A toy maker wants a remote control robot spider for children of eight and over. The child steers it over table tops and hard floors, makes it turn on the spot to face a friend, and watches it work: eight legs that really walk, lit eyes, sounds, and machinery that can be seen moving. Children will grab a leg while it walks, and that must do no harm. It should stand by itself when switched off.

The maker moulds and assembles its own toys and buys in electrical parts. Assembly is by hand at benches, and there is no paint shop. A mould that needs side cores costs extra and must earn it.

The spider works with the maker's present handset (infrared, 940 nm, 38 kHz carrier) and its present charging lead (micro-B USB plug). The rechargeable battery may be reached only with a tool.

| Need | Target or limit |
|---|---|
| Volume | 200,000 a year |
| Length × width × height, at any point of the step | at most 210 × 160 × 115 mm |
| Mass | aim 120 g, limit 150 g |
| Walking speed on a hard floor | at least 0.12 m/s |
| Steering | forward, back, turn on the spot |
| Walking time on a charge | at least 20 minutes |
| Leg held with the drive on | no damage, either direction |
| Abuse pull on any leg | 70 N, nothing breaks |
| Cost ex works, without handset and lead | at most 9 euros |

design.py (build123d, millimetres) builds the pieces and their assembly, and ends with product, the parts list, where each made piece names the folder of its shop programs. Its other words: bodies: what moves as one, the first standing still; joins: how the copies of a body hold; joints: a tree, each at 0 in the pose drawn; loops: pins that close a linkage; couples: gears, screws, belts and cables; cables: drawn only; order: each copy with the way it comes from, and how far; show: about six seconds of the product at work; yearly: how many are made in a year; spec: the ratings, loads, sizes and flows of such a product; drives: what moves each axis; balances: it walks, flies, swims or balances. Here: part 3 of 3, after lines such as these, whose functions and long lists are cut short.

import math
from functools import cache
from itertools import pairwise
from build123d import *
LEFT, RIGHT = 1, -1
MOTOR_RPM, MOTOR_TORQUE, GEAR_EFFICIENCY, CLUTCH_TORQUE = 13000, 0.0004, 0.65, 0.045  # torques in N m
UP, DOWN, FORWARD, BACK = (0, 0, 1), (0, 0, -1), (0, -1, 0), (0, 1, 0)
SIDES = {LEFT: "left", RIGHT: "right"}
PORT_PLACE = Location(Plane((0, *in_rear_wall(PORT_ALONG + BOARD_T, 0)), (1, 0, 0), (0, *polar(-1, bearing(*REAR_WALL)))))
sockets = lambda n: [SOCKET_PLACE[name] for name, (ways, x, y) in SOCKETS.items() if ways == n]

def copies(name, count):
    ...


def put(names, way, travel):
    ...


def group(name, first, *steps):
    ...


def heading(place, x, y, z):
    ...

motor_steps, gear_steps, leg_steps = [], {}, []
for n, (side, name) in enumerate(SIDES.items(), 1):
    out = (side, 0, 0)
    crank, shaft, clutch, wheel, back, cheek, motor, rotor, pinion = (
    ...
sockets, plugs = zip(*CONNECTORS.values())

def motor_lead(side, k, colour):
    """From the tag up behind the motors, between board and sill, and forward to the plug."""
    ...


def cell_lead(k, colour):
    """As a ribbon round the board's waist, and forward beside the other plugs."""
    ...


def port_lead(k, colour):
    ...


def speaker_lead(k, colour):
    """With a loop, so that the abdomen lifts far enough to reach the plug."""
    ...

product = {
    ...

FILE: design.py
    # Rails: USB 5 V 0.1 A, from the port board to the BQ21040 charger, which has a green LED; cell 3.0 to 4.2 V, through two AO3401A to all loads:
    # 0.5 A walking, and 2.05 A with both motors starting on a full cell, sound and lights (the cell bears 2.2 A). The slide switch on the port board works those gates, and so cuts the drives.
    # Motors, each 0.24 A rated, 0.45 A as its clutch slips and 0.87 A at a start, for contacts of 1 A: one bridge of AO3401A and AO3400A each, with a line to every gate, by the two motor pairs.
    # The ATtiny1626 brakes a motor to rest (0.7 A, not from the cell) before it reverses it, reads its shunt and stops it within a second of a stall; a PTC in its line backs that up.
    # Cell: two plus, two minus and the thermistor. Port harness: gate, ground, 5 V and belly lights. Speaker: AO3400A, by the speaker pair. A dab of glue holds each soldered lead.
    # The infrared receiver sits on the main board behind an RC filter; the smoke tint passes 940 nm. One AO3401A switches the eye, abdomen and belly LEDs.
    "cables": [
        *[motor_lead(side, k, colour) for side in SIDES for k, colour in enumerate(("red", "black"))],
        *[cell_lead(k, colour) for k, colour in enumerate(("red", "black", "white", "black", "red"))],
        *[port_lead(k, colour) for k, colour in enumerate(("orange", "black", "yellow", "white"))],
        *[speaker_lead(k, colour) for k, colour in enumerate(("red", "black"))],
    ],
    "order": [
        {"put": ["Gear frame-1"]},
        *motor_steps,
        *gear_steps[RIGHT],  # the frame lies flat, and is turned over once the right half holds on its peg
        put("Right case-1", (-1, 0, 0), 20),
        *gear_steps[LEFT],
        {"group": "port", "steps": [{"put": ["Port board-1"]}, put("USB socket-1", heading(PORT_PLACE, 0, 0, 1), 5), put(["Switch body-1", "Switch lever-1"], heading(PORT_PLACE, 0, 0, 1), 6)]},
        put("@port", (1, 0, 0), 28),
        put("Deck-1", (1, 0, 0), 32),
        put("Left case-1", (1, 0, 0), 20),
        put(copies("Screw", 3), (1, 0, 0), 22),
        put(["Left fang-1", "Right fang-1"], DOWN, 12),
        put(copies("Screw", 7)[5:], FORWARD, 14),
        put(["Left fang cap-1", "Right fang cap-1"], FORWARD, 4),
        *leg_steps,
        put("Cell-1", UP, 12),
        group("main board", "Main board-1", put(list(sockets), UP, 5)),
        put("@main board", UP, 30),
        put("Board screw-1", UP, 8),
        put(list(plugs), UP, 6),
        group("head", "Thorax-1", put("Eye panel-1", FORWARD, 8)),
        {"put": ["@head"], "path": [[0, -1.7, 0], [0, 0, 40]]},  # slides back until the eye panel's ledge is under the deck
        put(copies("Accent", 2), UP, 12),
        group("abdomen", "Abdomen-1", put("Speaker-1", DOWN, 12)),
        put("@abdomen", UP, 30),
        put(copies("Screw", 5)[3:], DOWN, 22),  # these two open the body for board, cell and speaker
    ],
    "show": [
        {"light": True, "seconds": 0.5},
        {"move": {"left crank": -1080, "right crank": -1080}, "seconds": 2.4, "steady": True},
        {"move": {"left crank": -1080, "right crank": -1080}, "seconds": 0.2},
        {"move": {"left crank": -1800, "right crank": -360}, "seconds": 1.6, "steady": True},
        {"move": {"left crank": -1800, "right crank": -360}, "seconds": 0.2},
        {"move": {"left crank": -1440, "right crank": 0}, "seconds": 0.8, "steady": True},
    ],
    "spec": {"size": [160, 135, None], "grams": 120, "volts": 3.7,
             "loads": [{"joint": f"{name} crank", "newton_metres": CLUTCH_TORQUE} for name in SIDES.values()]},
}
